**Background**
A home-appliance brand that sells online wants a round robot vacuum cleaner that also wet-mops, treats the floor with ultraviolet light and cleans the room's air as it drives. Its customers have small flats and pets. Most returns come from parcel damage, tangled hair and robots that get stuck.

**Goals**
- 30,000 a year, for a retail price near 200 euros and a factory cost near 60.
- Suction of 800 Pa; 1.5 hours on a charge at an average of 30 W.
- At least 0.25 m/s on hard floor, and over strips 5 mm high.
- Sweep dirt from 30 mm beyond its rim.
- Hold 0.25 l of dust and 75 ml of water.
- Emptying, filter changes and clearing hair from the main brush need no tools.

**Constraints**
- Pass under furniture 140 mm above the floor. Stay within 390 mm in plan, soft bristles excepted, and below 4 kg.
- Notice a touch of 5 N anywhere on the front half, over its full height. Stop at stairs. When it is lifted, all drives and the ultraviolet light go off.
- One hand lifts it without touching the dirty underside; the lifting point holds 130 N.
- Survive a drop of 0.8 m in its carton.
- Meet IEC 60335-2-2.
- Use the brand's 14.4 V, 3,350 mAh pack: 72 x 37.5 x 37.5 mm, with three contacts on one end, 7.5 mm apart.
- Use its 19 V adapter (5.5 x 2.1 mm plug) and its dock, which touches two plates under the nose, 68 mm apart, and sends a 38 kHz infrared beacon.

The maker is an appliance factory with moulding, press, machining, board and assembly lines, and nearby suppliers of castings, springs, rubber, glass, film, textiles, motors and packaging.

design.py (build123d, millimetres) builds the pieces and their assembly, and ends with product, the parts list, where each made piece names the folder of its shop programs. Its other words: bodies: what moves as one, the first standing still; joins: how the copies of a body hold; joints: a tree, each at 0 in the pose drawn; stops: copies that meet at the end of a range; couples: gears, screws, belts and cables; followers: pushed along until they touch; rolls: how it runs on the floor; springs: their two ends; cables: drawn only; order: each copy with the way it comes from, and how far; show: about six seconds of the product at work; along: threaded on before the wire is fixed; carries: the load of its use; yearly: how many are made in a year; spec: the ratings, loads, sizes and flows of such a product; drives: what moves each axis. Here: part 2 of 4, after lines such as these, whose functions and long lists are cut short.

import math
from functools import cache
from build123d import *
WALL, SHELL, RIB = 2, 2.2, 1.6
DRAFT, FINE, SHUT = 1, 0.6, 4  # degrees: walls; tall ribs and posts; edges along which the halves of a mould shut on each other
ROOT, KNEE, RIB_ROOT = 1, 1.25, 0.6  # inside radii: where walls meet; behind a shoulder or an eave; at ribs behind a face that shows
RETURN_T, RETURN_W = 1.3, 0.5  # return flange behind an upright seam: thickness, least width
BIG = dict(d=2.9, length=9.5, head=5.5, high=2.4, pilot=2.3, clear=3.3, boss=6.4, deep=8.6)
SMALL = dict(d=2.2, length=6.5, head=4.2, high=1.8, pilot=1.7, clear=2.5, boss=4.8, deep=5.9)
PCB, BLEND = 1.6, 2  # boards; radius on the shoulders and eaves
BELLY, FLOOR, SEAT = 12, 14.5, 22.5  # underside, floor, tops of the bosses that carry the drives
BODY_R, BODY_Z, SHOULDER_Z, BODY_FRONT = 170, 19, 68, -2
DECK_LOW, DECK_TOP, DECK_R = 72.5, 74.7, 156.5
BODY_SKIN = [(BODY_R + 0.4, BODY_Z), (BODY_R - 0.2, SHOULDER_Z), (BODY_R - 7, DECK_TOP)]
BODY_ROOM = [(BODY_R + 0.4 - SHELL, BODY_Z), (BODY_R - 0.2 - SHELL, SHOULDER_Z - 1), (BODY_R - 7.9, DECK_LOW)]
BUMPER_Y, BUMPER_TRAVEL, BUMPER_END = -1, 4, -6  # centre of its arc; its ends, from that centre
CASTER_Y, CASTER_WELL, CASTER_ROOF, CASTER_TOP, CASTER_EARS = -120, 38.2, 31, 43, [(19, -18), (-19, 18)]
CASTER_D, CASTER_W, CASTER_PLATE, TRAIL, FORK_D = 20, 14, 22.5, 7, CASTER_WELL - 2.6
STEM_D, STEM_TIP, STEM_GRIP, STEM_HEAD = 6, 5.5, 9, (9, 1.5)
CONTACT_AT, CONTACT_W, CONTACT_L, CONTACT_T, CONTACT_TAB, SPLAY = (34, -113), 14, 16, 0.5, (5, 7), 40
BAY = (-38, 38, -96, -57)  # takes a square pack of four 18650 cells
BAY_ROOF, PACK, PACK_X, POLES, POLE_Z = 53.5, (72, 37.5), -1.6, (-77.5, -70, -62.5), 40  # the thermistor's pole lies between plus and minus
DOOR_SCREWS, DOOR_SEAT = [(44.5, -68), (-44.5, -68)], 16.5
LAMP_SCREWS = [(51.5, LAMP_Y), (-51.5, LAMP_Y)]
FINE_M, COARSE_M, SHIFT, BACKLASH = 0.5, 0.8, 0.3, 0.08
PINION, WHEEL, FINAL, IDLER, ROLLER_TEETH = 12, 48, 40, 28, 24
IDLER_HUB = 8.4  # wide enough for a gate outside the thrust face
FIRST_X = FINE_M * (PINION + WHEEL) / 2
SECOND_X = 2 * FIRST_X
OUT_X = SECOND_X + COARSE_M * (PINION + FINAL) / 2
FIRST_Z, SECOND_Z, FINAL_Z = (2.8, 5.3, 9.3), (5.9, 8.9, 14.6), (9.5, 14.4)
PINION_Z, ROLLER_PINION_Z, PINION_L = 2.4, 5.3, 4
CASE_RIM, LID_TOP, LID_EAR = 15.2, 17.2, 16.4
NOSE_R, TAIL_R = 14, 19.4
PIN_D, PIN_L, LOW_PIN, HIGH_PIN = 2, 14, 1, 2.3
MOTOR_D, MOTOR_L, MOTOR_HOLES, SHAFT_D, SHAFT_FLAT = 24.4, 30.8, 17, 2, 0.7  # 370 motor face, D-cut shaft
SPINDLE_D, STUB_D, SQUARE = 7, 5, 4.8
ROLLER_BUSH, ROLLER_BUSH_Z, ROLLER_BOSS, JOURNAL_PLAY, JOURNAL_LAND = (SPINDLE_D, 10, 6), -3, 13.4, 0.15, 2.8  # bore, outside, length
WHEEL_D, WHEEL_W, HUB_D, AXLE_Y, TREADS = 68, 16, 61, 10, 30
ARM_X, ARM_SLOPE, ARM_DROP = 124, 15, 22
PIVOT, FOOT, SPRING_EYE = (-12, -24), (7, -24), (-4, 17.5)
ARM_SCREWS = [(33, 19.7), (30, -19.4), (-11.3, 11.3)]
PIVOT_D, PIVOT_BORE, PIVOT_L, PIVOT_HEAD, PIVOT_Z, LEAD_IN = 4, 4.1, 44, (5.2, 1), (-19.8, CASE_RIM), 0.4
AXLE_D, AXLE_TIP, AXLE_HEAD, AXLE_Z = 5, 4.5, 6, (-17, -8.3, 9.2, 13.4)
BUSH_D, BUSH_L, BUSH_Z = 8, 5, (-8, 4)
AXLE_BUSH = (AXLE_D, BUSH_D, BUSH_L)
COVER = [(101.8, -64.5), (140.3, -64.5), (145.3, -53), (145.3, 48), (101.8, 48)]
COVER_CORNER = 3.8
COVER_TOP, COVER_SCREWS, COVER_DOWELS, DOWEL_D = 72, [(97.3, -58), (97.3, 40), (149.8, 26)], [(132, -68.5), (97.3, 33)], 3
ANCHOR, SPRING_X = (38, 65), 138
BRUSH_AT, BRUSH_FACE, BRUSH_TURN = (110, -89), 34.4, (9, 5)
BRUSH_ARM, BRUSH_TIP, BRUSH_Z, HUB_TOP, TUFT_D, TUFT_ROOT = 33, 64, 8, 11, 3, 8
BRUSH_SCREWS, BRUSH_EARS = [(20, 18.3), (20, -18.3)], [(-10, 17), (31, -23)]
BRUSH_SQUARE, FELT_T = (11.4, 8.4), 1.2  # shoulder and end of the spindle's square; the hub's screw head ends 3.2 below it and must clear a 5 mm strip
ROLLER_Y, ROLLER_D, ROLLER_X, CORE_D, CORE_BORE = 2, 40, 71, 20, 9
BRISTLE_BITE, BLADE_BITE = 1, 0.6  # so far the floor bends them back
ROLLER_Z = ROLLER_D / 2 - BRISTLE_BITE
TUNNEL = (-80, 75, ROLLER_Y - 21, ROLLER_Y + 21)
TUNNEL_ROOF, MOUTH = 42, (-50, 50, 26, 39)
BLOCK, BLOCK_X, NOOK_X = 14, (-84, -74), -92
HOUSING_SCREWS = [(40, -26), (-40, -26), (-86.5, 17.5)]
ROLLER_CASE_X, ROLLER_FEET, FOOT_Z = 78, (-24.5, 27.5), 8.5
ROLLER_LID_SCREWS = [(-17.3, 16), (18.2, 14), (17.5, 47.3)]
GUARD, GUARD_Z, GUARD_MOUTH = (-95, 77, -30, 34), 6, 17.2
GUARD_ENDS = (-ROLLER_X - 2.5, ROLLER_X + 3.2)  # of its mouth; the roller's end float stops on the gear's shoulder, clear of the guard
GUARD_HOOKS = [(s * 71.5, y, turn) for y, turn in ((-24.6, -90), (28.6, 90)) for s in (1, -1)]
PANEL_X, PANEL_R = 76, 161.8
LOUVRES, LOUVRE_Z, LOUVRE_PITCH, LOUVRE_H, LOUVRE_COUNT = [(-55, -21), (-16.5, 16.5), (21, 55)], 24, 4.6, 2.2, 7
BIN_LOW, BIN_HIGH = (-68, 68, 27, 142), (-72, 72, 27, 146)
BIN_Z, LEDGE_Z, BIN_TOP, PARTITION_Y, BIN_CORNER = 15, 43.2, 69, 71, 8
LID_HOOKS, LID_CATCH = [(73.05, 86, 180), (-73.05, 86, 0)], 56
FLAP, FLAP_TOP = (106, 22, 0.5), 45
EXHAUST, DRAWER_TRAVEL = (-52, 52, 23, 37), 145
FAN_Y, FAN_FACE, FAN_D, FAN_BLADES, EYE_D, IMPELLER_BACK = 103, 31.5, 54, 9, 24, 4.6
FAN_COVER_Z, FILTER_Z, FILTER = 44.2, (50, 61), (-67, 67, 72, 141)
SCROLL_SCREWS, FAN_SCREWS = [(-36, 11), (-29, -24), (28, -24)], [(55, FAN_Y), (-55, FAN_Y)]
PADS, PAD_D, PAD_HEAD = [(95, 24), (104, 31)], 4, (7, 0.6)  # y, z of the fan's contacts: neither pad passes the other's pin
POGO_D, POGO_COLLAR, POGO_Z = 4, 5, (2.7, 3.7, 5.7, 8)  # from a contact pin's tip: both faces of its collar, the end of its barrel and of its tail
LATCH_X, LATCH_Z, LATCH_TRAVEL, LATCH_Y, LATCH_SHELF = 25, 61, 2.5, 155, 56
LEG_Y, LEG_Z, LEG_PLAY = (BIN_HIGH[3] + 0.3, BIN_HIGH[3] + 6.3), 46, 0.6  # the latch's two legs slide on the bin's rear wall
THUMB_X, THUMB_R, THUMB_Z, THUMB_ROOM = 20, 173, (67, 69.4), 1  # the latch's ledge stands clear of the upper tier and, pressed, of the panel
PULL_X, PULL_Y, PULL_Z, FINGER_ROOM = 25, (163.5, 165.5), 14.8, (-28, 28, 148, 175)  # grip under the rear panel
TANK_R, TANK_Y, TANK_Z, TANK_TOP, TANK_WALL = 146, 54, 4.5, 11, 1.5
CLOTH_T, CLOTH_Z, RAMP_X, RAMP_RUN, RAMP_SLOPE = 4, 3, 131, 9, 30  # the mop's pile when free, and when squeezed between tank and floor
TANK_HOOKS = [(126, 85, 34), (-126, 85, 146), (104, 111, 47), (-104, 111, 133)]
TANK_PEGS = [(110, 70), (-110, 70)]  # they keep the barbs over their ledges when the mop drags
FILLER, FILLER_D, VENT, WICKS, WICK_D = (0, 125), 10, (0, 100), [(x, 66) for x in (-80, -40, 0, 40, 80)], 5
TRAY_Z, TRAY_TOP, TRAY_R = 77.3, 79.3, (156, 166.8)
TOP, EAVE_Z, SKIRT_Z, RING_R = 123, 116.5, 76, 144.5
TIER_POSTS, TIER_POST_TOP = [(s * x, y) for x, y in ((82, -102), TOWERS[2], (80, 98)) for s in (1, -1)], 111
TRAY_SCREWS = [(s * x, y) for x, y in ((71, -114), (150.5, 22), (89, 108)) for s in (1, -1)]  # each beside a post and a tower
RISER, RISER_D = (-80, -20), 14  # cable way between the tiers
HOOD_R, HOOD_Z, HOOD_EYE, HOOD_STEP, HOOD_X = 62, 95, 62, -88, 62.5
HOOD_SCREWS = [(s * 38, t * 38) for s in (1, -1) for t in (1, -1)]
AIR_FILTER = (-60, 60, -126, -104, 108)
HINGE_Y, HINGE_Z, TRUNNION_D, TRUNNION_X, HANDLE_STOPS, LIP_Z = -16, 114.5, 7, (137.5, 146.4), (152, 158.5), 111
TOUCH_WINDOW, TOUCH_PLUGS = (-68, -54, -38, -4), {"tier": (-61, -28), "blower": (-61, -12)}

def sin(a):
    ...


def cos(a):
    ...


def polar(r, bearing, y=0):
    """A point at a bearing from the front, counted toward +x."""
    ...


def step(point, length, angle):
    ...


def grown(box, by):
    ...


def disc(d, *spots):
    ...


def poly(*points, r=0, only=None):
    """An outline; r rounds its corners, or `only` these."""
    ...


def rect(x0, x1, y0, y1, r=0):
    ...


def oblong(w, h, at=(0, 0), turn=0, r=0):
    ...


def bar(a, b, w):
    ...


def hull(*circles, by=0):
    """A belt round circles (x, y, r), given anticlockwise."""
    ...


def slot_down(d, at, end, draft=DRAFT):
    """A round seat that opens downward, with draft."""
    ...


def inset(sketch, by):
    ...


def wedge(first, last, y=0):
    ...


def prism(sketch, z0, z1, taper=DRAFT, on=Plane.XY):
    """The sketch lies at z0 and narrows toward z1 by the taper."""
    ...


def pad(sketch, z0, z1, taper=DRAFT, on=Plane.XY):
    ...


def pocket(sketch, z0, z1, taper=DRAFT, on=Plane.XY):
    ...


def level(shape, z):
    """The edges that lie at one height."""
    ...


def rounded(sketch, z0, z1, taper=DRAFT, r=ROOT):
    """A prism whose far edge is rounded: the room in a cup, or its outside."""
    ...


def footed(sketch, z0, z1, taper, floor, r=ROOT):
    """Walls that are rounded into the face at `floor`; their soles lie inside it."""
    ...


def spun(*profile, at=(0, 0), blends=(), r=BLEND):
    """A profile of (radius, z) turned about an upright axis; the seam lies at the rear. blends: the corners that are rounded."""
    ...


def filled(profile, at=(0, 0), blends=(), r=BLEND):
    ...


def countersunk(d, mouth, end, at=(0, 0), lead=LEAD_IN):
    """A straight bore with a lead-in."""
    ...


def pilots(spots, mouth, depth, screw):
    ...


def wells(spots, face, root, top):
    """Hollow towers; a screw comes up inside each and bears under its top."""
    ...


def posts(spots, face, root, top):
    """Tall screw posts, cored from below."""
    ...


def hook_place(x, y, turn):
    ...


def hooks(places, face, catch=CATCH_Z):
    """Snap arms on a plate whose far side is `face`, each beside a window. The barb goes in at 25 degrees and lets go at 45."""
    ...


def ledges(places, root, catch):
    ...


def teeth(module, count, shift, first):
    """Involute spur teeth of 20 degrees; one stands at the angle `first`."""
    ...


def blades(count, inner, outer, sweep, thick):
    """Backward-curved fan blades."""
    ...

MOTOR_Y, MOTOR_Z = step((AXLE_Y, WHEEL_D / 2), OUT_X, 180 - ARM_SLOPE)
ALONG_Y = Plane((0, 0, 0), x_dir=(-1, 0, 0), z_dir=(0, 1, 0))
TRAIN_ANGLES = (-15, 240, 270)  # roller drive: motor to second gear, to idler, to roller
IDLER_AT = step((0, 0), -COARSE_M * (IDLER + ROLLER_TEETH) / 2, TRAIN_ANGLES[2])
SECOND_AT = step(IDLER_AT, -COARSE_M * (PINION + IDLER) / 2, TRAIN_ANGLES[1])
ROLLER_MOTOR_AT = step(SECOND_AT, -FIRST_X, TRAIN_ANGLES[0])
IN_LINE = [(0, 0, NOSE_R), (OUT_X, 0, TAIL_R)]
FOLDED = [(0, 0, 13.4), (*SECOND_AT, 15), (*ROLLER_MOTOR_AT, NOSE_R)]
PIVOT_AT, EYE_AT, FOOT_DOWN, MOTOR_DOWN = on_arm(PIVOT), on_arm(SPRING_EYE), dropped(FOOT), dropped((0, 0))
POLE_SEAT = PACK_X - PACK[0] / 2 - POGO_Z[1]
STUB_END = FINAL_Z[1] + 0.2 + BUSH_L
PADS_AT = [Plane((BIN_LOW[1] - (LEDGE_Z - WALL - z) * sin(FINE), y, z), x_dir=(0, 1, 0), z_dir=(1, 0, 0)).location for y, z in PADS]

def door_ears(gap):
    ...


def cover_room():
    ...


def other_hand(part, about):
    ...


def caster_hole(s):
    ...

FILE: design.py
@cache
def make_caster_fork():
    plate, cheek = CASTER_PLATE, CASTER_W / 2 + 0.4
    with BuildPart() as fork:
        pad(disc(FORK_D), plate, plate + 2.5, 0)
        pad(disc(STEM_D + 4.6), plate + 2, CASTER_ROOF)
        pad([oblong(26, RIB, turn=t) for t in (0, 90)], plate + 2, CASTER_ROOF - 2.5)
        side = prism(hull((TRAIL, CASTER_D / 2, 4), (12, plate + 1, 2), (-10, plate + 1, 2)) & rect(-20, 20, 0, plate), -12, 12, 0, Plane.YZ)[0]
        add([side & c for c in prism([rect(s * cheek, s * (cheek + 3), -16, 16) for s in (1, -1)], plate, 0, FINE)])
        for face in (CASTER_ROOF, plate):
            pocket(disc(STEM_TIP - 0.01), face, (CASTER_ROOF + plate) / 2, FINE)
        add(caster_hole(1) + caster_hole(-1), mode=Mode.SUBTRACT)
    return fork.part


@cache
def make_caster_roller():
    r, w = CASTER_D / 2, CASTER_W / 2
    with BuildPart() as roller:
        with BuildSketch(Plane.XZ):
            with BuildLine():
                ThreePointArc((r - 1.5, -w), (r, 0), (r - 1.5, w))
                Polyline((r - 1.5, w), (r - 3, w), (r - 3.2, 1), (3.6, 1), (3.4, w), (1.6, w), (1.6, -w), (3.4, -w), (3.6, -1), (r - 3.2, -1), (r - 3, -w), (r - 1.5, -w))
            make_face()
        revolve(axis=Axis.Z)
    return roller.part


STEM = [(STEM_TIP / 2 - 0.4, CASTER_ROOF - STEM_GRIP + 1), (STEM_TIP / 2, CASTER_ROOF - STEM_GRIP + 1.6), (STEM_TIP / 2, CASTER_ROOF), (STEM_D / 2, CASTER_ROOF + 0.5), (STEM_D / 2, CASTER_TOP + 0.2),
        (STEM_HEAD[0] / 2, CASTER_TOP + 0.2), (STEM_HEAD[0] / 2, CASTER_TOP + STEM_HEAD[1] - 0.2), (STEM_HEAD[0] / 2 - 0.4, CASTER_TOP + STEM_HEAD[1] + 0.2)]


@cache
def make_caster_stem():  # the tip is knurled
    with BuildPart() as stem:
        add(filled(STEM))
    return stem.part


def charging_plate(splay):
    """Its two tabs go up through the floor and are then bent outward by `splay` degrees."""
    w, t, knee = CONTACT_W / 2, CONTACT_T, FLOOR - BELLY + CONTACT_T
    bend = math.radians(splay) * 1.5 * t
    with BuildPart() as plate:
        pad(rect(-w + 2 * t, w - 2 * t, -CONTACT_L / 2, CONTACT_L / 2, 1), 0, t, 0)
        section = (rect(-w, w, 0, 20, 2 * t) - rect(-w + t, w - t, t, 20, t)) & rect(-w, w, 0, knee)
        tip = Pos(w + t, knee) * Rot(0, 0, -splay) * rect(-2 * t, -t, 0, CONTACT_TAB[1] - knee - bend)
        if splay:
            tip += (disc(4 * t, (w + t, knee)) - disc(2 * t, (w + t, knee))) & poly((w + t, knee), step((w + t, knee), 3, 180), step((w + t, knee), 3, 180 - splay))
        pad([section, tip, Rot(0, 180, 0) * tip], -CONTACT_TAB[0] / 2, CONTACT_TAB[0] / 2, 0, Plane.XZ)
    return plate.part


@cache
def make_charging_plate():
    return charging_plate(SPLAY)


@cache
def make_battery_door():
    with BuildPart() as door:
        pad(rect(*grown(BAY, 0.2), 3), BELLY, BELLY + WALL, 0)
        pad([*door_ears(0), *[rect(POLE_SEAT, BAY[0], y - POGO_COLLAR / 2, y + POGO_COLLAR / 2) for y in POLES]], BELLY, BELLY + WALL, 0)
        pad(disc(9, *DOOR_SCREWS), BELLY + WALL, DOOR_SEAT, 2)
        pad([rect(s * 32, s * 33.4, BAY[2] + 4, BAY[3] - 4) for s in (1, -1)], BELLY + WALL, BELLY + WALL + 1.5, 0)
        pocket(disc(6.2, *DOOR_SCREWS), BELLY, DOOR_SEAT - WALL)
        pocket(disc(BIG["clear"], *DOOR_SCREWS), BELLY, DOOR_SEAT, 0)
    return door.part


def cut_sheet(sketch, thickness):
    with BuildPart() as sheet:
        pad(sketch, 0, thickness, 0)
    return sheet.part


def make_battery_pad():
    return cut_sheet(oblong(60, 20, r=2), 3)


@cache
def make_lamp_guard():
    with BuildPart() as guard:
        pad(rect(-56, 56, -8, 8, 4), BELLY - WALL, BELLY, 0)
        pad([rect(s * 37, s * 45, -1, 1) for s in (1, -1)], BELLY, BELLY + 1, 0)
        pad([rect(s * 44.05, s * 45.4, -3, 3) for s in (1, -1)], BELLY, BELLY + 3, 0)
        slots = [oblong(9, 10, (x, 0), r=1) for x in range(-30, 31, 12)]
        pocket([*slots, disc(SMALL["clear"], *[(x, 0) for x, _ in LAMP_SCREWS])], BELLY - WALL, BELLY, 0)
    return guard.part


def tank_outline(by=0):
    with BuildSketch() as sketch:
        add(disc(2 * (TANK_R + by)) & rect(-200, 200, TANK_Y - by, 200))
        fillet(sketch.vertices().group_by(Axis.Y)[0], 8 + by)
    return sketch.sketch


@cache
def make_tank():
    with BuildPart() as tank:
        add(rounded(tank_outline(), TANK_Z, TANK_TOP, r=BLEND))
        pad([hook_place(*p).location * rect(-9, 3.6, -5.5, 5.5, 2) for p in TANK_HOOKS], TANK_Z, TANK_Z + TANK_WALL, 0)
        add(rounded(tank_outline(-TANK_WALL), TANK_Z, TANK_TOP - TANK_WALL), mode=Mode.SUBTRACT)
        add(footed([rect(x - 0.55, x + 0.55, 72, 104) for x in (-60, -20, 20, 60)], TANK_TOP - 1, TANK_Z, FINE, TANK_TOP - TANK_WALL, TANK_WALL / 2))
        pad([oblong(1.2, 30, (x, 80)) for x in (-95, -35, 35, 95)], TANK_TOP, BELLY, 0)
        add([filled([(DOWEL_D / 2, TANK_TOP), (DOWEL_D / 2 - 0.04, FLOOR), (DOWEL_D / 2 - 0.9, FLOOR + 2)], at) for at in TANK_PEGS])
        pad(disc(FILLER_D + 3, FILLER), TANK_TOP - 1, TANK_TOP - 3.5, 0)
        pocket([disc(FILLER_D, FILLER), disc(1, VENT)], TANK_TOP, TANK_Z, 0)
        hooks(TANK_HOOKS, TANK_Z)
    return tank.part


def ramp_section():
    """(y, z) of the lip on which the tank rides up over strips and rug edges."""
    tip, rise = TANK_Y - RAMP_RUN, RAMP_RUN * sin(RAMP_SLOPE) / cos(RAMP_SLOPE)
    return [(TANK_Y, CLOTH_Z), (tip, CLOTH_Z + rise), (tip, TANK_Z + rise), (TANK_Y, TANK_Z)]


@cache
def make_tank_floor():
    with BuildPart() as floor:
        pad(tank_outline() + rect(-RAMP_X, RAMP_X, TANK_Y, TANK_Y + 8), CLOTH_Z, TANK_Z, 0)
        pad(poly(*ramp_section()), -RAMP_X, RAMP_X, 0, Plane.YZ)
        pad(tank_outline(-TANK_WALL - 0.15) - tank_outline(-TANK_WALL - 1.3), TANK_Z, TANK_Z + 1, 0)
        pocket(disc(WICK_D - 0.6, *WICKS), CLOTH_Z, TANK_Z, 0)
    return floor.part


def make_wick():  # five let about 1.3 ml a minute into the cloth
    return cut_sheet(disc(WICK_D), 3)


@cache
def make_tank_plug():
    r = FILLER_D / 2
    with BuildPart() as plug:
        add(spun((0, -3), (r - 1.6, -3), (r - 1.5, 0.8), (r + 2.5, 0.8), (r + 2.5, 0), (r + 0.25, 0), (r + 0.2, -3.6), (r - 0.6, -4.5), (0, -4.5)))
        pad(rect(-2.5, 2.5, r + 1, r + 9, 1), 0, 0.8, 0)
    return plug.part


def make_mop_cloth():  # drawn free, 1 mm into the tank: squeezed so far, its pile presses on the floor with 3 to 4 N, and beyond that the wheel springs take over
    return cut_sheet(tank_outline(1), CLOTH_T)


# ================================================================ Gears and gear cases
def wheel_teeth(module, count):
    return teeth(module, count, -SHIFT, 180 / count)


def shaft_seat(mouth, end, play):
    """A D-bore for a motor's shaft, with its lead-in."""
    r = (SHAFT_D + play) / 2
    pocket(disc(2 * r) & rect(-2, SHAFT_FLAT + max(play, 0) / 2, -2, 2), mouth, end, 0)
    add(filled([(r + 0.25, mouth), (SHAFT_FLAT - 0.05, mouth + 0.6)]), mode=Mode.SUBTRACT)


@cache
def make_motor_pinion():
    with BuildPart() as pinion:
        pad(teeth(FINE_M, PINION, SHIFT, 0), 0, PINION_L, 0)
        shaft_seat(0, PINION_L, -0.02)
    return pinion.part


def compound_gear(levels, module):
    low, middle, top = levels
    with BuildPart() as gear:
        pad(wheel_teeth(FINE_M, WHEEL), low, middle, 0)
        pad(teeth(module, PINION, SHIFT, 0), middle, top, 0)
        pocket(disc(20) - disc(9), low, low + 0.8, 0)
        add(filled([(PIN_D / 2 + 0.35, low), (PIN_D / 2 + 0.06, low + 0.3), (PIN_D / 2 + 0.06, top)]), mode=Mode.SUBTRACT)
    return gear.part


@cache
def make_first_gear():
    return compound_gear(FIRST_Z, FINE_M)


@cache
def make_second_gear():
    return compound_gear(SECOND_Z, COARSE_M)


def webbed(outline, rim, hub):
    """A coarse gear, cored from both faces."""
    low, top = FINAL_Z
    pad(outline, low, top, 0)
    pocket(disc(rim) - disc(hub), low, low + 1.4)
    pocket(disc(rim) - disc(hub), top, top - 1.4)


@cache
def make_wheel_gear():
    with BuildPart() as gear:
        webbed(wheel_teeth(COARSE_M, FINAL), 25.5, 11)
        add(countersunk(AXLE_HEAD - 0.08, FINAL_Z[0], AXLE_Z[3]), mode=Mode.SUBTRACT)
        pocket(disc(AXLE_HEAD - 2), *FINAL_Z, 0)  # the axle's head stops on the shoulder that is left
    return gear.part


@cache
def make_idler_gear():
    with BuildPart() as gear:
        webbed(wheel_teeth(COARSE_M, IDLER), 16, IDLER_HUB)
        pocket(disc(PIN_D + 0.12), *FINAL_Z, 0)
    return gear.part


@cache
def make_brush_gear():
    shoulder, end = (BRUSH_FACE - z for z in BRUSH_SQUARE)
    with BuildPart() as gear:
        webbed(wheel_teeth(COARSE_M, FINAL), 25.5, 9)
        pad(disc(STUB_D), FINAL_Z[0], 5.5, FINE)
        pad(disc(SPINDLE_D), FINAL_Z[1], shoulder, FINE)
        pad(oblong(SQUARE, SQUARE, r=0.5), shoulder, end, FINE)
        pocket(disc(2.6), 5.5, end - SMALL["deep"] - 1.2, FINE)
        pilots([(0, 0)], end, -SMALL["deep"], SMALL)
    return gear.part


def journal(bore, root, end):
    """A straight land that runs in a bush, and draft beyond it."""
    land = root + math.copysign(JOURNAL_LAND, end - root)
    pad(disc(bore - JOURNAL_PLAY), root, land, 0)
    pad(disc(bore - JOURNAL_PLAY), land, end, FINE)


@cache
def make_roller_gear():
    shoulder, collar = ROLLER_X + 2.4 - ROLLER_CASE_X, ROLLER_BUSH_Z + ROLLER_BUSH[2] + 0.3
    with BuildPart() as gear:
        webbed(teeth(COARSE_M, ROLLER_TEETH, SHIFT, 0), 13.5, 8)
        journal(STUB_D, FINAL_Z[1], STUB_END - 0.4)
        pad(disc(SPINDLE_D + 0.5), FINAL_Z[0], collar, FINE)
        journal(SPINDLE_D, collar, shoulder)
        pad(oblong(SQUARE, SQUARE, r=0.5), shoulder, shoulder - 5.4, FINE)
        pocket(disc(2.5), STUB_END, shoulder + 2, FINE)
        pocket(disc(2), shoulder - 5.4, shoulder, FINE)
    return gear.part


def motor_screws(at=(0, 0), angle=0):
    return [step(at, s * MOTOR_HOLES / 2, angle + 90) for s in (1, -1)]


def case_cup(circles, screws, pins, motor=(0, 0), angle=0):
    """The cup of a gear case. pins: (place, underside of the gear, foot of the pin)."""
    add(rounded(hull(*circles), CASE_RIM, 0, r=BLEND))
    pad(disc(SMALL["boss"], *screws), CASE_RIM, CASE_RIM - 7.2)
    add(rounded(hull(*circles, by=-WALL), CASE_RIM, WALL), mode=Mode.SUBTRACT)
    pilots(screws, CASE_RIM, -SMALL["deep"], SMALL)
    for at, gear, foot in pins:
        pad(disc(4.4, at), gear - 0.2, WALL, -DRAFT)
        pocket(disc(PIN_D - 0.02, at), foot, gear, -FINE)
    pocket([disc(6.5, motor), disc(2.8, *motor_screws(motor, angle))], 0, WALL, 0)


def case_lid(circles, screws, pins, motor=(0, 0), pinion=PINION_Z):
    """A lid with a lip that keeps the grease in, and a tube that keeps the pinion on its shaft. pins: (place, top of the gear, foot of the pin)."""
    pad(hull(*circles), CASE_RIM, LID_TOP, 0)
    pad(disc(SMALL["boss"] + 0.6, *screws), CASE_RIM, LID_EAR, 0)
    pad(hull(*circles, by=-WALL - 0.15) - hull(*circles, by=-WALL - 1.3), CASE_RIM, CASE_RIM - 0.5, 0)
    pocket(disc(SMALL["head"] + 0.4, *screws), LID_EAR, LID_TOP, 0)
    pocket(disc(SMALL["clear"], *screws), CASE_RIM, LID_EAR, 0)
    pad(disc(4.6, motor), CASE_RIM, pinion + PINION_L + 0.5, FINE)
    pocket(disc(2.6, motor), pinion + PINION_L + 0.5, 12, FINE)
    pocket(disc(2.6, motor), LID_TOP, 13.5, FINE)
    for at, gear, foot in pins:
        pad(disc(4.4, at), gear + 0.2, CASE_RIM, -DRAFT)
        add(countersunk(PIN_D + 0.05, gear + 0.2, foot + PIN_L + 0.1, at), mode=Mode.SUBTRACT)


def bush_seat(bush, mouth, way, at=(0, 0)):
    """A press seat with a long lead-in; the bush stops on its floor."""
    _, outer, length = bush
    return filled([(outer / 2 + 0.3, mouth), (outer / 2 - 0.04, mouth + way * (length - 2.9)), (outer / 2 - 0.04, mouth + way * length)], at)


LOW_SEATS = [((FIRST_X, 0), FIRST_Z[0], LOW_PIN), ((SECOND_X, 0), SECOND_Z[0], HIGH_PIN)]
HIGH_SEATS = [((FIRST_X, 0), FIRST_Z[2], LOW_PIN), ((SECOND_X, 0), SECOND_Z[2], HIGH_PIN)]


# ================================================================ Wheel modules
@cache
def make_left_arm():
    axle, (low, high) = (OUT_X, 0), BUSH_Z
    with BuildPart() as arm:
        # Pivot tube, its ribs, the foot that ends the drop, and the spring's eye
        pad(disc(8.4, PIVOT), PIVOT_Z[1], PIVOT_Z[0], FINE)
        pad([bar(PIVOT, (-9, -9), 2.2), bar(PIVOT, (3, -13), 2.2), hull((FOOT[0], -13, 1.2), (*FOOT, 1.2))], CASE_RIM, 1, FINE)
        pad([poly(PIVOT, (FOOT[0], FOOT[1] + 2), (FOOT[0], -10), (-9, -8)), hull((*SPRING_EYE, 3), (-3, 11, 3))], CASE_RIM, CASE_RIM - 2.4, 0)
        case_cup(IN_LINE, ARM_SCREWS, LOW_SEATS)
        add(countersunk(PIVOT_BORE, *PIVOT_Z, PIVOT), mode=Mode.SUBTRACT)
        pocket(disc(2.5, SPRING_EYE), *PIVOT_Z, 0)
        # Housing of the axle's two bushes
        add(footed(disc(12.4, axle), 0, low, DRAFT, 0) + footed(disc(12.4, axle), WALL, high + BUSH_L, DRAFT, WALL))
        pocket(disc(AXLE_D + 1.6, axle), low, high)
        add([bush_seat(AXLE_BUSH, low, 1, axle), bush_seat(AXLE_BUSH, high + BUSH_L, -1, axle)], mode=Mode.SUBTRACT)
    return arm.part


@cache
def make_right_arm():
    return other_hand(make_left_arm(), Plane.XZ)


@cache
def make_left_arm_lid():
    with BuildPart() as lid:
        case_lid(IN_LINE, ARM_SCREWS, HIGH_SEATS)
    return lid.part


@cache
def make_right_arm_lid():
    return other_hand(make_left_arm_lid(), Plane.XZ)


def bush_end(bore, outer):
    return [(bore / 2, 0.3), (bore / 2 + 0.15, 0.3), (bore / 2 + 0.45, 0), (outer / 2 - 0.45, 0), (outer / 2 - 0.15, 0.3), (outer / 2, 0.3)]


def plain_bush(bore, outer, length):
    with BuildPart() as bush:
        add(spun(*bush_end(bore, outer), *[(r, length - z) for r, z in bush_end(bore, outer)[::-1]]))
    return bush.part


def make_bush():
    return plain_bush(*AXLE_BUSH)


def make_roller_bush():
    return plain_bush(*ROLLER_BUSH)


AXLE = [(AXLE_TIP / 2 - 0.4, AXLE_Z[0]), (AXLE_TIP / 2, AXLE_Z[0] + 0.8), (AXLE_TIP / 2, AXLE_Z[1]), (AXLE_D / 2 - 0.025, AXLE_Z[1] + 0.4), (AXLE_D / 2 - 0.025, AXLE_Z[2]),
        (AXLE_HEAD / 2, AXLE_Z[2]), (AXLE_HEAD / 2, AXLE_Z[3] - 0.4), (AXLE_HEAD / 2 - 0.4, AXLE_Z[3])]


@cache
def make_axle():  # both ends are knurled
    with BuildPart() as axle:
        add(filled(AXLE))
    return axle.part


@cache
def make_wheel():
    r, back, face = HUB_D / 2, AXLE_Z[0], AXLE_Z[0] + WHEEL_W
    with BuildPart() as wheel:
        add(spun((AXLE_TIP / 2 - 0.025, back), (r - 0.15, back), (r, face), (r - 1.8, face), (r - 2.1, back + WALL), (4.9, back + WALL), (4.7, AXLE_Z[1]), (AXLE_TIP / 2 + 0.3, AXLE_Z[1]), (AXLE_TIP / 2 - 0.025, AXLE_Z[1] - 0.4)))
        pad([Rot(0, 0, 45 * k) * rect(4, r - 1, -0.7, 0.7) for k in range(8)], back + 1, AXLE_Z[1] - 0.5)
        pocket([Rot(0, 0, 45 * k + 22.5) * hull((13, 0, 2), (22, 0, 4.5)) for k in range(8)], back, back + WALL, 0)
    return wheel.part


@cache
def make_tyre():
    r, back, face = HUB_D / 2, AXLE_Z[0], AXLE_Z[0] + WHEEL_W
    with BuildPart() as tyre:
        add(spun((r - 0.15, back), (WHEEL_D / 2 - 1, back), (WHEEL_D / 2, back + 1), (WHEEL_D / 2, face - 1), (WHEEL_D / 2 - 1, face), (r, face)))
        for half, edge in enumerate((back, face)):
            pocket([Rot(0, 0, 360 * (k + half / 2) / TREADS) * rect(WHEEL_D / 2 - 1.3, WHEEL_D, -1.2, 1.2) for k in range(TREADS)], edge, (back + face) / 2, FINE)
    return tyre.part


def pin_mouth(at):
    """Where a pivot pin's head stops on the cover's inner wall."""
    return COVER[0][0] + (at[1] - SEAT) * sin(FINE)


def pin_holes(end):
    return [Plane.YZ.location * filled([(PIVOT_D / 2 + 0.27, COVER[0][0] - 1), (PIVOT_D / 2 + 0.27, pin_mouth(at) + 0.05), (PIVOT_D / 2 - 0.03, pin_mouth(at) + 0.35), (PIVOT_D / 2 - 0.03, end)], at) for at in (PIVOT_AT, ANCHOR)]


def motor_notch():
    top = MOTOR_Z + MOTOR_D / 2 + 1
    notch = poly((-13.4, SEAT), (21, SEAT), (20, MOTOR_Z), (8, top), (-8, top), (-13, MOTOR_Z + 5))
    return prism(Pos(MOTOR_Y, 0) * notch, COVER[0][0] - 1, COVER[0][0] + 4, 0, Plane.YZ)


@cache
def make_left_wheel_cover():
    plan, outer = poly(*COVER, r=COVER_CORNER), COVER[2][0]
    front, side = COVER_DOWELS
    stop = step((AXLE_Y, WHEEL_D / 2), TAIL_R - 0.1, 78)
    with BuildPart() as cover:
        add(rounded(plan, SEAT, COVER_TOP, FINE, ROOT + WALL))
        pad([hull((x, y, 4), (x + math.copysign(5, ARM_X - x), y, 4)) for x, y in COVER_SCREWS], SEAT, SEAT + WALL, 0)
        pad([hull((*front, 3.4), (front[0], front[1] + 5, 3.4)), hull((*side, 3.4), (side[0] + 5, side[1], 3.4))], SEAT, SEAT + WALL, 0)
        add(rounded(cover_room(), SEAT, COVER_TOP - WALL, FINE), mode=Mode.SUBTRACT)
        # Rib beside the pivot tube; rib on which the arm rests under the robot's weight
        pad(rect(ARM_X + CASE_RIM + 0.2, 142, PIVOT_AT[0] - 2.9, PIVOT_AT[0] + 2.9) & inset(plan, 1), SEAT, COVER_TOP - 1, -FINE)
        pad([rect(ARM_X + 1, ARM_X + 9.5, stop[0], stop[0] + 2.2), rect(ARM_X + 1, ARM_X + 3, stop[0], stop[0] + 10)], COVER_TOP - 1, stop[1], FINE)
        # Notch for the motor, window over the spring
        add(motor_notch(), mode=Mode.SUBTRACT)
        pocket([rect(SPRING_X - 4, SPRING_X + 3.5, EYE_AT[0] - 4, ANCHOR[0] + 3, 2)], COVER_TOP - WALL, COVER_TOP, 0)
        pocket(disc(BIG["clear"], *COVER_SCREWS), SEAT, SEAT + WALL, 0)
        add([countersunk(DOWEL_D + 0.15, SEAT, SEAT + WALL, at) for at in COVER_DOWELS] + pin_holes(outer + 1), mode=Mode.SUBTRACT)
    return cover.part


@cache
def make_right_wheel_cover():
    return other_hand(make_left_wheel_cover(), Plane.YZ)


# ================================================================ Side brushes
@cache
def make_brush_case():
    with BuildPart() as case:
        case_cup(IN_LINE, BRUSH_SCREWS, LOW_SEATS)
        add(footed(disc(8.6, (OUT_X, 0)), FINAL_Z[0] - 0.2, WALL, -DRAFT, WALL))
        pocket(disc(STUB_D + 0.2, (OUT_X, 0)), FINAL_Z[0], WALL, FINE)
    return case.part


@cache
def make_left_brush_lid():
    with BuildPart() as lid:
        pad([hull((x, y, 3.6), (x + 3, y * 0.55, 3.6)) for x, y in BRUSH_EARS], CASE_RIM, LID_TOP, 0)
        case_lid(IN_LINE, BRUSH_SCREWS, HIGH_SEATS)
        pad(disc(11.2, (OUT_X, 0)), LID_TOP, BRUSH_FACE - BELLY)
        pad(disc(10, (OUT_X, 0)), CASE_RIM, FINAL_Z[1] + 0.2, 0)
        pocket(disc(SPINDLE_D + 0.2, (OUT_X, 0)), FINAL_Z[1], BRUSH_FACE, FINE)
        pocket(disc(SMALL["clear"], *BRUSH_EARS), CASE_RIM, LID_TOP, 0)
    return lid.part


@cache
def make_right_brush_lid():
    return other_hand(make_left_brush_lid(), Plane.XZ)


TUFTS = [Plane.YZ.rotated((0, 0, 90 * k)) for k in range(4)]


def tuft_hole(on):
    return prism(disc(TUFT_D, (0, BRUSH_Z)), BRUSH_ARM - TUFT_ROOT, BRUSH_ARM + 1, 0, on)


@cache
def make_brush_hub():
    floor = BRUSH_SQUARE[1]
    with BuildPart() as hub:
        add(filled([(11.5, floor - 3), (13, floor - 0.8), (13, BRUSH_Z), (12.5, HUB_TOP)]))
        for end in (BRUSH_Z + 2.4, BRUSH_Z - 2.4):
            pad([Rot(0, 0, 90 * k) * poly((10, -3), (BRUSH_ARM, -4), (BRUSH_ARM, 4), (10, 3)) for k in range(4)], BRUSH_Z, end, 15)
        pocket(disc(21) - disc(12), HUB_TOP, floor + 0.5, 2)
        pocket(oblong(SQUARE + 0.1, SQUARE + 0.1, r=0.3), HUB_TOP, floor, FINE)
        pocket(disc(5), floor - 3, floor - 1.4, 0)
        pocket(disc(SMALL["clear"]), floor - 3, floor, 0)
        add([hole for on in TUFTS for hole in tuft_hole(on)], mode=Mode.SUBTRACT)
    return hub.part


@cache
def make_tuft():
    rows = [(BRUSH_ARM, BRUSH_Z, TUFT_D, TUFT_D + 0.1), (41, 6.4, 4.4, 3), (49, 3.8, 5.8, 2.8), (57, 1.7, 7.4, 2.5), (BRUSH_TIP, 1.1, 9, 2.2)]  # reach, height, width, thickness
    with BuildPart() as tuft:
        for x, z, w, t in rows:
            with BuildSketch(Plane.YZ.offset(x)):
                with Locations((0, z)):
                    Ellipse(w / 2 + 0.1, t / 2)
        loft()
        pad(disc(TUFT_D - 0.04, (0, BRUSH_Z)), BRUSH_ARM - TUFT_ROOT, BRUSH_ARM, 0, Plane.YZ)
    return tuft.part


def make_felt_ring():
    return cut_sheet(disc(13.4) - disc(SPINDLE_D), FELT_T)


# ================================================================ Roller unit
def foot_holes():
    return prism(disc(BIG["clear"], *[(y, FOOT_Z) for y in ROLLER_FEET]), ROLLER_Z - SEAT + 1, ROLLER_Z - SEAT - 3, 0, Plane.XZ)


@cache
def make_roller_case():
    with BuildPart() as case:
        seat = SEAT - ROLLER_Z
        pad([rect(y + math.copysign(4, y), math.copysign(12, y), seat - 0.07, seat + WALL + 0.07) for y in ROLLER_FEET], CASE_RIM, FOOT_Z - 4.5, FINE)
        case_cup(FOLDED, ROLLER_LID_SCREWS, [(SECOND_AT, SECOND_Z[0], HIGH_PIN), (IDLER_AT, FINAL_Z[0], HIGH_PIN)], ROLLER_MOTOR_AT, TRAIN_ANGLES[0])
        pad(disc(11), FINAL_Z[0] - 0.2, WALL, -DRAFT)
        add(footed(disc(ROLLER_BOSS), WALL, ROLLER_BUSH_Z + ROLLER_BUSH[2] + 1.5, DRAFT, WALL))
        pad(disc(ROLLER_BOSS), 0, ROLLER_BUSH_Z, 0)
        pocket(disc(SPINDLE_D + 1), ROLLER_BUSH_Z, FINAL_Z[0], FINE)
        add(bush_seat(ROLLER_BUSH, ROLLER_BUSH_Z, 1), mode=Mode.SUBTRACT)
        add(foot_holes(), mode=Mode.SUBTRACT)
    return case.part


@cache
def make_roller_lid():
    with BuildPart() as lid:
        case_lid(FOLDED, ROLLER_LID_SCREWS, [(SECOND_AT, SECOND_Z[2], HIGH_PIN), (IDLER_AT, FINAL_Z[1], HIGH_PIN)], ROLLER_MOTOR_AT, ROLLER_PINION_Z)
        pad(disc(BUSH_D + 4), CASE_RIM, FINAL_Z[1] + 0.2, 0)
        pad(disc(BUSH_D + 4), LID_TOP, STUB_END + WALL)
        add(bush_seat(AXLE_BUSH, FINAL_Z[1] + 0.2, 1), mode=Mode.SUBTRACT)
    return lid.part


def tunnel(by):
    """The roller's room, or with `by` its outside."""
    with BuildPart() as body:
        pad(rect(*grown(TUNNEL, by)), FLOOR, TUNNEL_ROOF + by, FINE)
        fillet(body.edges().filter_by(Axis.X).group_by(Axis.Z)[-1].sort_by(Axis.Y)[0], 19 + by)
        fillet([e for e in body.edges() if e.center().Z > FLOOR + 1 and (e.length < 100 or e.center().Y > TUNNEL[3] - 1)], ROOT + by / 2)
        half = BLOCK / 2 + 0.3 + by
        pad(rect(NOOK_X - by, TUNNEL[0] + 5, ROLLER_Y - half, ROLLER_Y + half), FLOOR, ROLLER_Z + BLOCK / 2 + 0.1 + by, FINE)
        root = [e for e in body.edges(Select.NEW) if by and e.center().Z > FLOOR + 1]
        fillet(root + [e for e in body.edges() if e.center().X < NOOK_X + 1 and e.center().Z > FLOOR + 1], ROOT + by / 4)
    return body.part


def drive_slot():
    slot = prism(slot_down(ROLLER_BOSS + 0.4, (ROLLER_Y, ROLLER_Z), BELLY, SHUT), TUNNEL[1] - 1, TUNNEL[1] + 5, 0, Plane.YZ)[0]
    return [slot & prism(rect(*grown(TUNNEL, 2 * WALL)), BELLY, TUNNEL_ROOF, SHUT)[0]]


def housing_mouth():
    return prism(rect(*MOUTH, 2), TUNNEL[3] + 3, TUNNEL[3] - 1, DRAFT, ALONG_Y)

@cache
def make_roller_housing():
    with BuildPart() as housing:
        add(tunnel(WALL))
        # Ears on sockets that fit over the chassis' bosses
        pad(disc(11, *HOUSING_SCREWS), FLOOR, SEAT + WALL)
        pocket(disc(7.2, *HOUSING_SCREWS), FLOOR, SEAT)
        pocket(disc(BIG["clear"], *HOUSING_SCREWS), SEAT, SEAT + WALL, 0)
        add(tunnel(0), mode=Mode.SUBTRACT)
        add(drive_slot() + housing_mouth(), mode=Mode.SUBTRACT)
    return housing.part


def make_mouth_seal():
    return cut_sheet(rect(*grown(MOUTH, 4), 3) - rect(*MOUTH, 2), 3.2)


@cache
def make_roller_guard():
    x0, x1, y0, y1 = GUARD
    with BuildPart() as guard:
        pad(rect(*GUARD, 3), BELLY, GUARD_Z)
        chamfer(guard.edges().group_by(Axis.Z)[0], 1.4)
        pocket(rect(*grown(GUARD, -RIB), 1.5), BELLY, GUARD_Z + WALL)
        pocket(rect(*GUARD_ENDS, ROLLER_Y - GUARD_MOUTH, ROLLER_Y + GUARD_MOUTH, 2), GUARD_Z, GUARD_Z + WALL, 0)
        # Lips along the mouth; ribs under and behind the bearing block, clear of its gate
        pad([rect(TUNNEL[0], x1 - 1, y - 0.7, y + 0.7) for y in (TUNNEL[2] - 0.7, TUNNEL[3] + 0.7)], GUARD_Z + 1, BELLY)
        pad([rect(BLOCK_X[0] - 1, BLOCK_X[1] - 1, y - 0.8, y + 0.8) for y in (ROLLER_Y - 4, ROLLER_Y + 4)], GUARD_Z + 1, ROLLER_Z - BLOCK / 2)
        pad([rect(BLOCK_X[0] - 2, BLOCK_X[0] - 0.05, ROLLER_Y + s * 2, ROLLER_Y + s * 5.5) for s in (1, -1)], GUARD_Z + 1, ROLLER_Z, FINE)
        hooks(GUARD_HOOKS, GUARD_Z)
    return guard.part


def squeegee_section():
    """(y, z) of the ramp behind the roller, up which the dirt is swept; its foot lies under the guard."""
    edge = ROLLER_Y + GUARD_MOUTH
    return poly((edge - 6.6, 0), (edge - 5.4, 0), (edge + 0.6, GUARD_Z - 1), (edge + 7, GUARD_Z - 1), (edge + 7, GUARD_Z), (edge, GUARD_Z))


def make_squeegee():
    return roller_length(squeegee_section())


def strip_section(gap, reach, tip):
    """A dovetail in the roller's core, and the blade that stands in it."""
    foot, neck = CORE_D / 2 - 3.4, CORE_D / 2
    half = [(foot - gap, 2 + gap), (neck, 1.1 + gap), (reach, tip / 2)]
    return poly(*half, *[(x, -y) for x, y in half[::-1]])


def core_section():
    return disc(CORE_D) - oblong(CORE_BORE, CORE_BORE) - [Rot(0, 0, 90 * k) * strip_section(0.05, CORE_D, 3) for k in range(4)]


def roller_length(section):
    with BuildPart() as length:
        pad(section, -ROLLER_X, ROLLER_X, 0)
    return length.part


def make_roller_core():
    return roller_length(core_section())


def blade_section():
    return strip_section(0, ROLLER_Z + BLADE_BITE, 1)


def make_roller_blade():
    return roller_length(blade_section())


def make_bristle_strip():
    return roller_length(strip_section(0, ROLLER_D / 2, 3.6))


def roller_cap():
    pad(disc(CORE_D + 4), 0, WALL, 0)
    pad(oblong(CORE_BORE + 0.08, CORE_BORE + 0.08, r=0.6), 0, -7, FINE)


@cache
def make_drive_cap():
    with BuildPart() as cap:
        roller_cap()
        pocket(oblong(SQUARE + 0.4, SQUARE + 0.4), WALL, -7, FINE)
    return cap.part


@cache
def make_idle_cap():
    with BuildPart() as cap:
        roller_cap()
        pad(disc(5), WALL, WALL + 1, 0)
        pocket(disc(2.92), WALL + 1, -7, 0)
    return cap.part


@cache
def make_bearing_block():  # seat for a 623 bearing
    length = BLOCK_X[1] - BLOCK_X[0]
    with BuildPart() as block:
        pad(oblong(BLOCK, BLOCK, r=1.5), 0, length, FINE)
        add(filled([(5.3, 0), (4.97, 0.3), (4.97, 4), (4, 4), (3.9, length - WALL)]), mode=Mode.SUBTRACT)
    return block.part


# ================================================================ Drawer: bin, suction fan, rear panel
@cache
def make_bin():
    front = lambda z: prism(rect(-90, 90, 0, BIN_LOW[2] + z), BIN_TOP, BIN_Z, -FINE)[0]
    ahead = lambda box, r: rect(box[0], box[1], 10, box[3], r)
    with BuildPart() as room:
        add(rounded(ahead(grown(BIN_HIGH, -WALL), BIN_CORNER - WALL), BIN_TOP, LEDGE_Z, FINE))
        pad(ahead(grown(BIN_LOW, -WALL), BIN_CORNER - 4 - WALL), LEDGE_Z, BIN_Z + WALL, FINE)
        add(front(WALL - 0.4), mode=Mode.SUBTRACT)
        pocket(rect(BIN_LOW[0] + 1, BIN_LOW[1] - 1, PARTITION_Y - 0.8, PARTITION_Y + 0.8), LEDGE_Z, BIN_Z, -FINE)
        corners = [e for e in room.edges() if e.center().Y < PARTITION_Y + 2 and e.bounding_box().size.Z > 20]
        fillet([*level(room, BIN_Z + WALL), *corners], ROOT)
    with BuildPart() as box:
        add(rounded(ahead(BIN_HIGH, BIN_CORNER), BIN_TOP, LEDGE_Z - WALL, FINE, BLEND))
        add(rounded(ahead(BIN_LOW, BIN_CORNER - 4), LEDGE_Z - WALL, BIN_Z, FINE, BLEND))
        add(footed(ahead(BIN_LOW, BIN_CORNER - 4), LEDGE_Z - WALL, BIN_Z + BLEND + 1, FINE, LEDGE_Z - WALL))
        add(front(-0.4), mode=Mode.SUBTRACT)
        ledges(LID_HOOKS, BIN_TOP, LID_CATCH)
        pocket([poly((s * 66.2, 26), (s * 69, 26), (s * 69, 36.5)) for s in (1, -1)], LEDGE_Z - WALL, BIN_Z, -FINE)  # lead-in, and ramp for the contact pins
        add(room.part, mode=Mode.SUBTRACT)
        pad([rect(s * 61.1, s * 62.4, BIN_LOW[3] - 1, BIN_LOW[3] + 1.5) for s in (1, -1)], LEDGE_Z - WALL, EXHAUST[2], FINE)  # these locate the rear panel
        posts(FAN_SCREWS, BIN_Z, BIN_Z + 1, FAN_COVER_Z)
        add(sum(bin_windows(), []), mode=Mode.SUBTRACT)
    return box.part


def bin_windows():
    """Inlet, exhaust, and the counterbored holes for the contact pads."""
    shank, head = PAD_D / 2 - 0.03, PAD_HEAD[0] / 2 + 0.1
    seat = filled([(shank, -3), (shank, -PAD_HEAD[1]), (head, -PAD_HEAD[1]), (head, 1)])
    return [prism(rect(*MOUTH, 2), BIN_LOW[2] - 2, BIN_LOW[2] + 3, DRAFT, ALONG_Y), prism(rect(*EXHAUST, 2), BIN_LOW[3] + 1, BIN_LOW[3] - 3, DRAFT, ALONG_Y),
            [at * seat for at in PADS_AT]]


@cache
def make_bin_lid():
    x0, x1, y0, y1 = BIN_HIGH
    lip = grown((x0, x1, y0 - 0.4, y1), -WALL - 0.12)
    with BuildPart() as lid:
        pad(rect(x0, x1, 0, y1, BIN_CORNER) & rect(x0, x1, y0 - 0.4, y1), BIN_TOP, BIN_TOP + WALL, 0)
        pad(rect(*lip, BIN_CORNER - WALL) - rect(*grown(lip, -1.3), BIN_CORNER - WALL - 1.3), BIN_TOP, BIN_TOP - 3, FINE)
        pad([rect(x - 0.75, x + 0.75, FILTER[2] + 6, FILTER[3] - 6) for x in (-64.5, 64.5)], BIN_TOP, FILTER_Z[1], FINE)
        pad([hook_place(*p).location * rect(-2.4, 3, -6, 6, 1) for p in LID_HOOKS], BIN_TOP, BIN_TOP + WALL, 0)
        hooks(LID_HOOKS, BIN_TOP + WALL, LID_CATCH)
    return lid.part


def make_dust_flap():  # the suction lifts it; it falls shut and keeps the dirt in
    return cut_sheet(rect(-FLAP[0] / 2, FLAP[0] / 2, -FLAP[1], 0, 1), FLAP[2])


def scroll_outline(by):
    """Three quarter circles that widen anticlockwise, and a square corner; the outlet faces the right side."""
    radii, centre, points = [FAN_D / 2 + 2 + 1.5 * k + by for k in range(4)], (-0.75, 0.75), []
    with BuildSketch() as sketch:
        with BuildLine():
            for k, r in enumerate(radii):
                points.append(CenterArc(centre, r, 180 + 90 * k, 90 if k < 3 else 0.1, mode=Mode.ADD if k < 3 else Mode.PRIVATE))
                centre = step(centre, -1.5, 270 + 90 * k)
            start, end = points[0] @ 0, points[2] @ 1
            Polyline(end, (start.X, end.Y), start)
        make_face()
    return sketch.sketch


SCROLL_H = FAN_COVER_Z - FAN_FACE


def scroll_outlet():
    return prism(rect(-36, -25, 16.3, 32.2), SCROLL_H, WALL, SHUT)


@cache
def make_scroll():
    with BuildPart() as scroll:
        add(rounded(scroll_outline(1.5), SCROLL_H, 0, FINE, BLEND))
        pad([hull((x, y, SMALL["boss"] / 2), (x * 0.8, y * 0.8, 1)) for x, y in SCROLL_SCREWS], SCROLL_H, SCROLL_H - 6.5)
        add(rounded(scroll_outline(0), SCROLL_H, WALL, FINE), mode=Mode.SUBTRACT)
        add(scroll_outlet(), mode=Mode.SUBTRACT)
        pad((disc(FAN_D + 7.4) - disc(FAN_D + 4)) & poly((0, 0), step((0, 0), 50, 152), step((0, 0), 50, 175)), 1, SCROLL_H, FINE)  # tongue
        pilots(SCROLL_SCREWS, SCROLL_H, -5.2, SMALL)
        pocket([disc(6.5), disc(2.8, *motor_screws())], 0, WALL, 0)
    return scroll.part


@cache
def make_impeller():
    back, top = IMPELLER_BACK, SCROLL_H - 0.6
    with BuildPart() as impeller:
        add(filled([(2.8, WALL + 0.6), (2.9, back), (FAN_D / 2, back), (FAN_D / 2, back + 1.3), (4.5, back + 1.3), (2.4, back + 5)]))
        shaft_seat(WALL + 0.6, back + 5, 0.04)
        pad(blades(FAN_BLADES, EYE_D / 2 - 1, FAN_D / 2 - 0.8, 45, 1.2), back + 1, top, FINE)
    return impeller.part


@cache
def make_fan_cover():  # holds the fine filter above the fan's eye
    top = FAN_COVER_Z + WALL
    with BuildPart() as cover:
        pad(rect(*grown(FILTER, 2.3), 5.4), FAN_COVER_Z, FILTER_Z[1], FINE)
        pocket(rect(*grown(FILTER, 0.2), 3.3), FILTER_Z[1], FILTER_Z[0], FINE)
        pocket(rect(*grown(FILTER, -1.5), 2), FILTER_Z[0], top, FINE)
        add(filled([(EYE_D / 2, FAN_COVER_Z), (EYE_D / 2 + 0.1, FAN_COVER_Z + 0.8), (EYE_D / 2 + 1.3, top)], (0, FAN_Y)), mode=Mode.SUBTRACT)
        pocket([disc(BIG["clear"], *FAN_SCREWS), disc(SMALL["clear"], *[(x, FAN_Y + y) for x, y in SCROLL_SCREWS])], FAN_COVER_Z, top, 0)
    return cover.part


def make_fan_seal():
    edge = (FILTER[0] - 2.4, FILTER[1] + 2.4, PARTITION_Y - 1.6, FILTER[3] + 2.4)
    return cut_sheet(rect(*edge, 5.5) - rect(*grown(edge, -3.2), 2.3), 1.5)


def louvres():
    return prism([rect(x0, x1, LOUVRE_Z + k * LOUVRE_PITCH - LOUVRE_H / 2, LOUVRE_Z + k * LOUVRE_PITCH + LOUVRE_H / 2) for x0, x1 in LOUVRES for k in range(LOUVRE_COUNT)], 171, 156, FINE, ALONG_Y)


def latch_opening():
    slot = prism(rect(-LATCH_X - 0.3, LATCH_X + 0.3, SHOULDER_Z - 2.5, DECK_TOP + 1), BODY_R, 140, -FINE, ALONG_Y)[0]
    return slot & prism(disc(2 * (BODY_ROOM[1][0] + 0.2)), BODY_Z, DECK_TOP + 2, 0)[0]


@cache
def make_rear_panel():
    rim = spun(*BODY_SKIN, (PANEL_R, DECK_TOP), (PANEL_R, DECK_LOW + 0.3), *BODY_ROOM[-2::-1], blends=[BODY_SKIN[1], BODY_ROOM[1]])
    inside, wall = filled([(r + 1, z) for r, z in BODY_ROOM]), BIN_HIGH[3]
    with BuildPart() as panel:
        add(rim & prism(rect(-PANEL_X, PANEL_X, 0, 100), 135, 173, FINE, ALONG_Y)[0])
        # Ribs that are welded to the bin, guide the latch and seat its spring
        low = prism(rect(-64, 64, BODY_Z + 1.2, 45, 2) - rect(-62.5, 62.5, BODY_Z + 2.5, 50, 0.8) - rect(-70, 70, 39, 50), BIN_LOW[3] - 0.5, 173, -FINE, ALONG_Y)
        high = prism(rect(-64, 64, LATCH_SHELF - 1.25, 70, 2) - rect(-62.5, 62.5, LATCH_SHELF - 0.07, 75, 0.8) - rect(-70, 70, 65, 75), wall - 0.4, 173, -FINE, ALONG_Y)
        add([rib & inside for rib in low + high])
        fillet(panel.edges(Select.NEW), RIB_ROOT)
        guides = [rect(s * (LATCH_X + 0.25), s * (LATCH_X + 1.8), LATCH_SHELF - 1, SHOULDER_Z) - rect(-40, 40, LATCH_Z - LATCH_TRAVEL - 0.1, LATCH_Z + 2.1) for s in (1, -1)]
        cheeks = [rect(s * 3.8, s * 5.4, LATCH_SHELF - 1, LATCH_SHELF + 2) for s in (1, -1)]
        add([rib & inside for rib in prism(guides + cheeks, wall - 0.4, 173, -FINE, ALONG_Y)])
        notches = [rect(s * (LATCH_X - RIB - LEG_PLAY), s * (LATCH_X + 0.25), LATCH_SHELF - 2, LATCH_SHELF + 1) for s in (1, -1)]
        pocket(notches, wall - 0.4, LEG_Y[1] + LEG_PLAY, FINE, ALONG_Y)
        add(louvres(), mode=Mode.SUBTRACT)
        add(latch_opening(), mode=Mode.SUBTRACT)
        pocket(rect(-THUMB_X - 0.3, THUMB_X + 0.3, THUMB_Z[0] - LATCH_TRAVEL - THUMB_ROOM, DECK_TOP), 160, BODY_R + 2, -FINE, ALONG_Y)
        # The fingers hook behind this lip while the thumb presses the latch
        roots = [(y, BODY_Z) for y in PULL_Y]
        lip = poly((PULL_Y[0] - 1.2, BODY_Z + 1.5), (PULL_Y[0] - 1.2, BODY_Z), roots[0], (PULL_Y[0], PULL_Z), (PULL_Y[1], PULL_Z), roots[1], (PULL_Y[1] + 2.8, BODY_Z), (PULL_Y[1] + 2.8, BODY_Z + 1.5), r=ROOT, only=roots)
        add(prism(lip, -PULL_X, PULL_X, 0, Plane.YZ)[0] & prism(rect(-PULL_X, PULL_X, PULL_Z, BODY_Z + 3, 0.8), 160, BODY_R, 0, ALONG_Y)[0])
        pocket(rect(-PANEL_X, PANEL_X, PULL_Z, BODY_Z), PULL_Y[1] + ROOT + 0.2, BODY_R + 2, -FINE, ALONG_Y)
        pocket(rect(*BIN_HIGH, BIN_CORNER), BIN_TOP, LEDGE_Z - WALL, FINE)
        pocket(rect(*BIN_LOW), LEDGE_Z - WALL, BIN_Z, FINE)
    return panel.part


def under_thumb():
    r = BODY_ROOM[1][0] - 0.4
    return spun((r - 0.1, LATCH_Z), (THUMB_R + 1.6, LATCH_Z), (THUMB_R + 1, THUMB_Z[0]), (r, THUMB_Z[0])) & prism(rect(-THUMB_X, THUMB_X, 0, 200), THUMB_Z[0], LATCH_Z, -SHUT)[0]


@cache
def make_latch():
    r, roof = BODY_ROOM[1][0] - 0.3, DECK_LOW - 0.5
    plan = lambda by: prism(rect(-LATCH_X + by, LATCH_X - by, BIN_HIGH[3] + 0.3 + by, 180), LATCH_Z, 80, FINE)[0]
    with BuildPart() as latch:
        add(spun((0, LATCH_Z), (r, LATCH_Z), (r - 0.1, 70.4), BODY_SKIN[2], (PANEL_R + 0.1, DECK_TOP), (PANEL_R, roof), (0, roof)) & plan(0))
        room = (filled([(r - RIB, LATCH_Z), (r - RIB - 0.1, roof - WALL)]) & plan(RIB)).solid()
        add(room.fillet(KNEE, [e for e in room.edges() if e.center().Z > LATCH_Z + 1]), mode=Mode.SUBTRACT)
        # Ledge for the thumb
        low, top = THUMB_Z
        add(spun((r - 1, low), (THUMB_R, low), (THUMB_R - 0.05, top - 0.6), (THUMB_R - 0.6, top), (r - 1, top)) & prism(rect(-THUMB_X, THUMB_X, 0, 200), low, top, 0)[0])
        add(under_thumb(), mode=Mode.SUBTRACT)
        # Barb with its lead-in, lugs that end the travel, spring peg
        pad(poly((LATCH_Y - 3.5, roof), (LATCH_Y + 1, roof), (LATCH_Y + 1, roof + 2.3), (LATCH_Y + 0.3, roof + 2.3)), -6, 6, 0, Plane.YZ)
        pad([rect(s * (LATCH_X - 1), s * (LATCH_X + 1.8), LATCH_Y - 4, LATCH_Y + 2) for s in (1, -1)], LATCH_Z, LATCH_Z + 2, 0)
        pad(disc(4.4, (0, LATCH_Y)), roof - 1, LATCH_Z + 1)
        # Legs lengthen its guide, so that the thumb can't cock it
        pad([rect(s * (LATCH_X - RIB), s * LATCH_X, *LEG_Y) for s in (1, -1)], LATCH_Z, LEG_Z, FINE)
    return latch.part


# ================================================================ Upper tier
def tray_outline(by=0):
    return (disc(2 * (TRAY_R[0] + by)) & rect(-200, 200, -200, 10)) + (disc(2 * (TRAY_R[1] + by)) & rect(-200, 200, BODY_FRONT + SHELL + 0.8, 200))


@cache
def make_tray():
    with BuildPart() as tray:
        pad(tray_outline(), TRAY_Z, TRAY_TOP, 0)
        # Rim that locates the upper shell, ribs, stops behind the filter
        r = RING_R - SHELL + 0.3
        pad([(disc(2 * r) - disc(2 * r - 3)) & wedge(s * 30, s * 78) for s in (1, -1)], TRAY_TOP, TRAY_TOP + 3, 0)
        pad([(disc(2 * TRAY_R[1] - 0.6) - disc(2 * TRAY_R[1] - 3.6)) & rect(-200, 200, 4, 200)], TRAY_TOP, TRAY_TOP + 3, 0)
        pad([bar(polar(HOOD_R + 14, b), polar(138, b), 1.3) for b in (60, 100, 130, 160, 200, 230, 260, 300)], TRAY_TOP, TRAY_TOP + 3, 0)
        pad([rect(x - 1, x + 1, AIR_FILTER[3], AIR_FILTER[3] + 10) for x in (-50, 0, 50)], TRAY_TOP, HOOD_Z + 6, FINE)
        # Saddles along which the handle's trunnions slide
        middle = HINGE_Y + BUMPER_TRAVEL / 2
        saddle = rect(RING_R - 2.4, RING_R, middle - 5.2, middle + 5.2) + rect(RING_R - 10, RING_R - 1, middle - 1.2, middle + 1.2)
        pad([saddle, Pos(0, 2 * middle) * Rot(0, 0, 180) * saddle], TRAY_TOP, HINGE_Z - TRUNNION_D / 2 - 0.1, FINE)
        # Each post is ribbed to the screw that holds the tray beside it
        pad([bar(post, screw, 2) for post, screw in zip(TIER_POSTS, TRAY_SCREWS)], TRAY_TOP, TRAY_Z + 10.5, FINE)
        pad([oblong(18, 1.5, at) for at in TIER_POSTS], TRAY_TOP, TRAY_TOP + 12, FINE)
        wells(TIER_POSTS, TRAY_Z, TRAY_TOP, TIER_POST_TOP)
        pad(disc(BIG["boss"], *TRAY_SCREWS), TRAY_Z + 10.5, TRAY_TOP, -FINE)
        pilots(TRAY_SCREWS, TRAY_Z, 9, BIG)
        posts(HOOD_SCREWS, TRAY_Z, TRAY_TOP, HOOD_Z)
        fillet([e for e in level(tray, TRAY_TOP) if e.length < 40 and min(math.dist(tuple(e @ 0.5)[:2], at) for at in TIER_POSTS + TRAY_SCREWS + HOOD_SCREWS) < 10], ROOT)
        pocket([disc(RISER_D, RISER), disc(8), disc(2.8, *motor_screws())], TRAY_Z, TRAY_TOP, 0)
    return tray.part


def hood_body(by):
    plan = hull((0, 0, HOOD_R), (-HOOD_X + 5, -150, 5), (HOOD_X - 5, -150, 5), by=-by)
    ramp = [(HOOD_STEP + 14 - by * 0.4, HOOD_Z + WALL - by), (HOOD_STEP - by * 0.4, AIR_FILTER[4] + WALL - by)]
    roof = poly((80, TRAY_TOP), (80, ramp[0][1]), *ramp, (-170, ramp[1][1]), (-170, TRAY_TOP), r=5, only=ramp)
    body = (prism(plan, TRAY_TOP, TOP, FINE)[0] & prism(roof, -80, 80, 0, Plane.YZ)[0]).solid()
    return body.fillet(ROOT + WALL - by, [e for e in body.edges() if e.bounding_box().min.Z > HOOD_Z - 1 and e.bounding_box().size.Y > 1])


def hood_limit(by=0):
    return prism(disc(2 * (RING_R - SHELL - 0.3 - by)), TOP, TRAY_TOP, FINE)


def hood_front():
    """The open front with its two return flanges, which widen downward."""
    return prism(rect(-HOOD_X - RETURN_W, HOOD_X + RETURN_W, -RING_R, AIR_FILTER[2] + 5), AIR_FILTER[4] + WALL, TRAY_TOP, -SHUT)[0]


def hood_notch():
    return prism(oblong(8, 5, (-HOOD_R + 1, TOUCH_PLUGS["blower"][1])), TRAY_TOP, TRAY_TOP + 4.5, SHUT)


@cache
def make_hood():  # leads the air from the filter to the blower's eye
    with BuildPart() as hood:
        add(hood_body(0))
        add(hood_front() - hood_limit(RETURN_T)[0])
        add(hood_body(WALL), mode=Mode.SUBTRACT)
        add(hood_limit(), mode=Mode.INTERSECT)
        pocket([disc(HOOD_EYE), disc(BIG["clear"], *HOOD_SCREWS)], HOOD_Z, HOOD_Z + WALL, 0)
        add(hood_notch(), mode=Mode.SUBTRACT)
    return hood.part
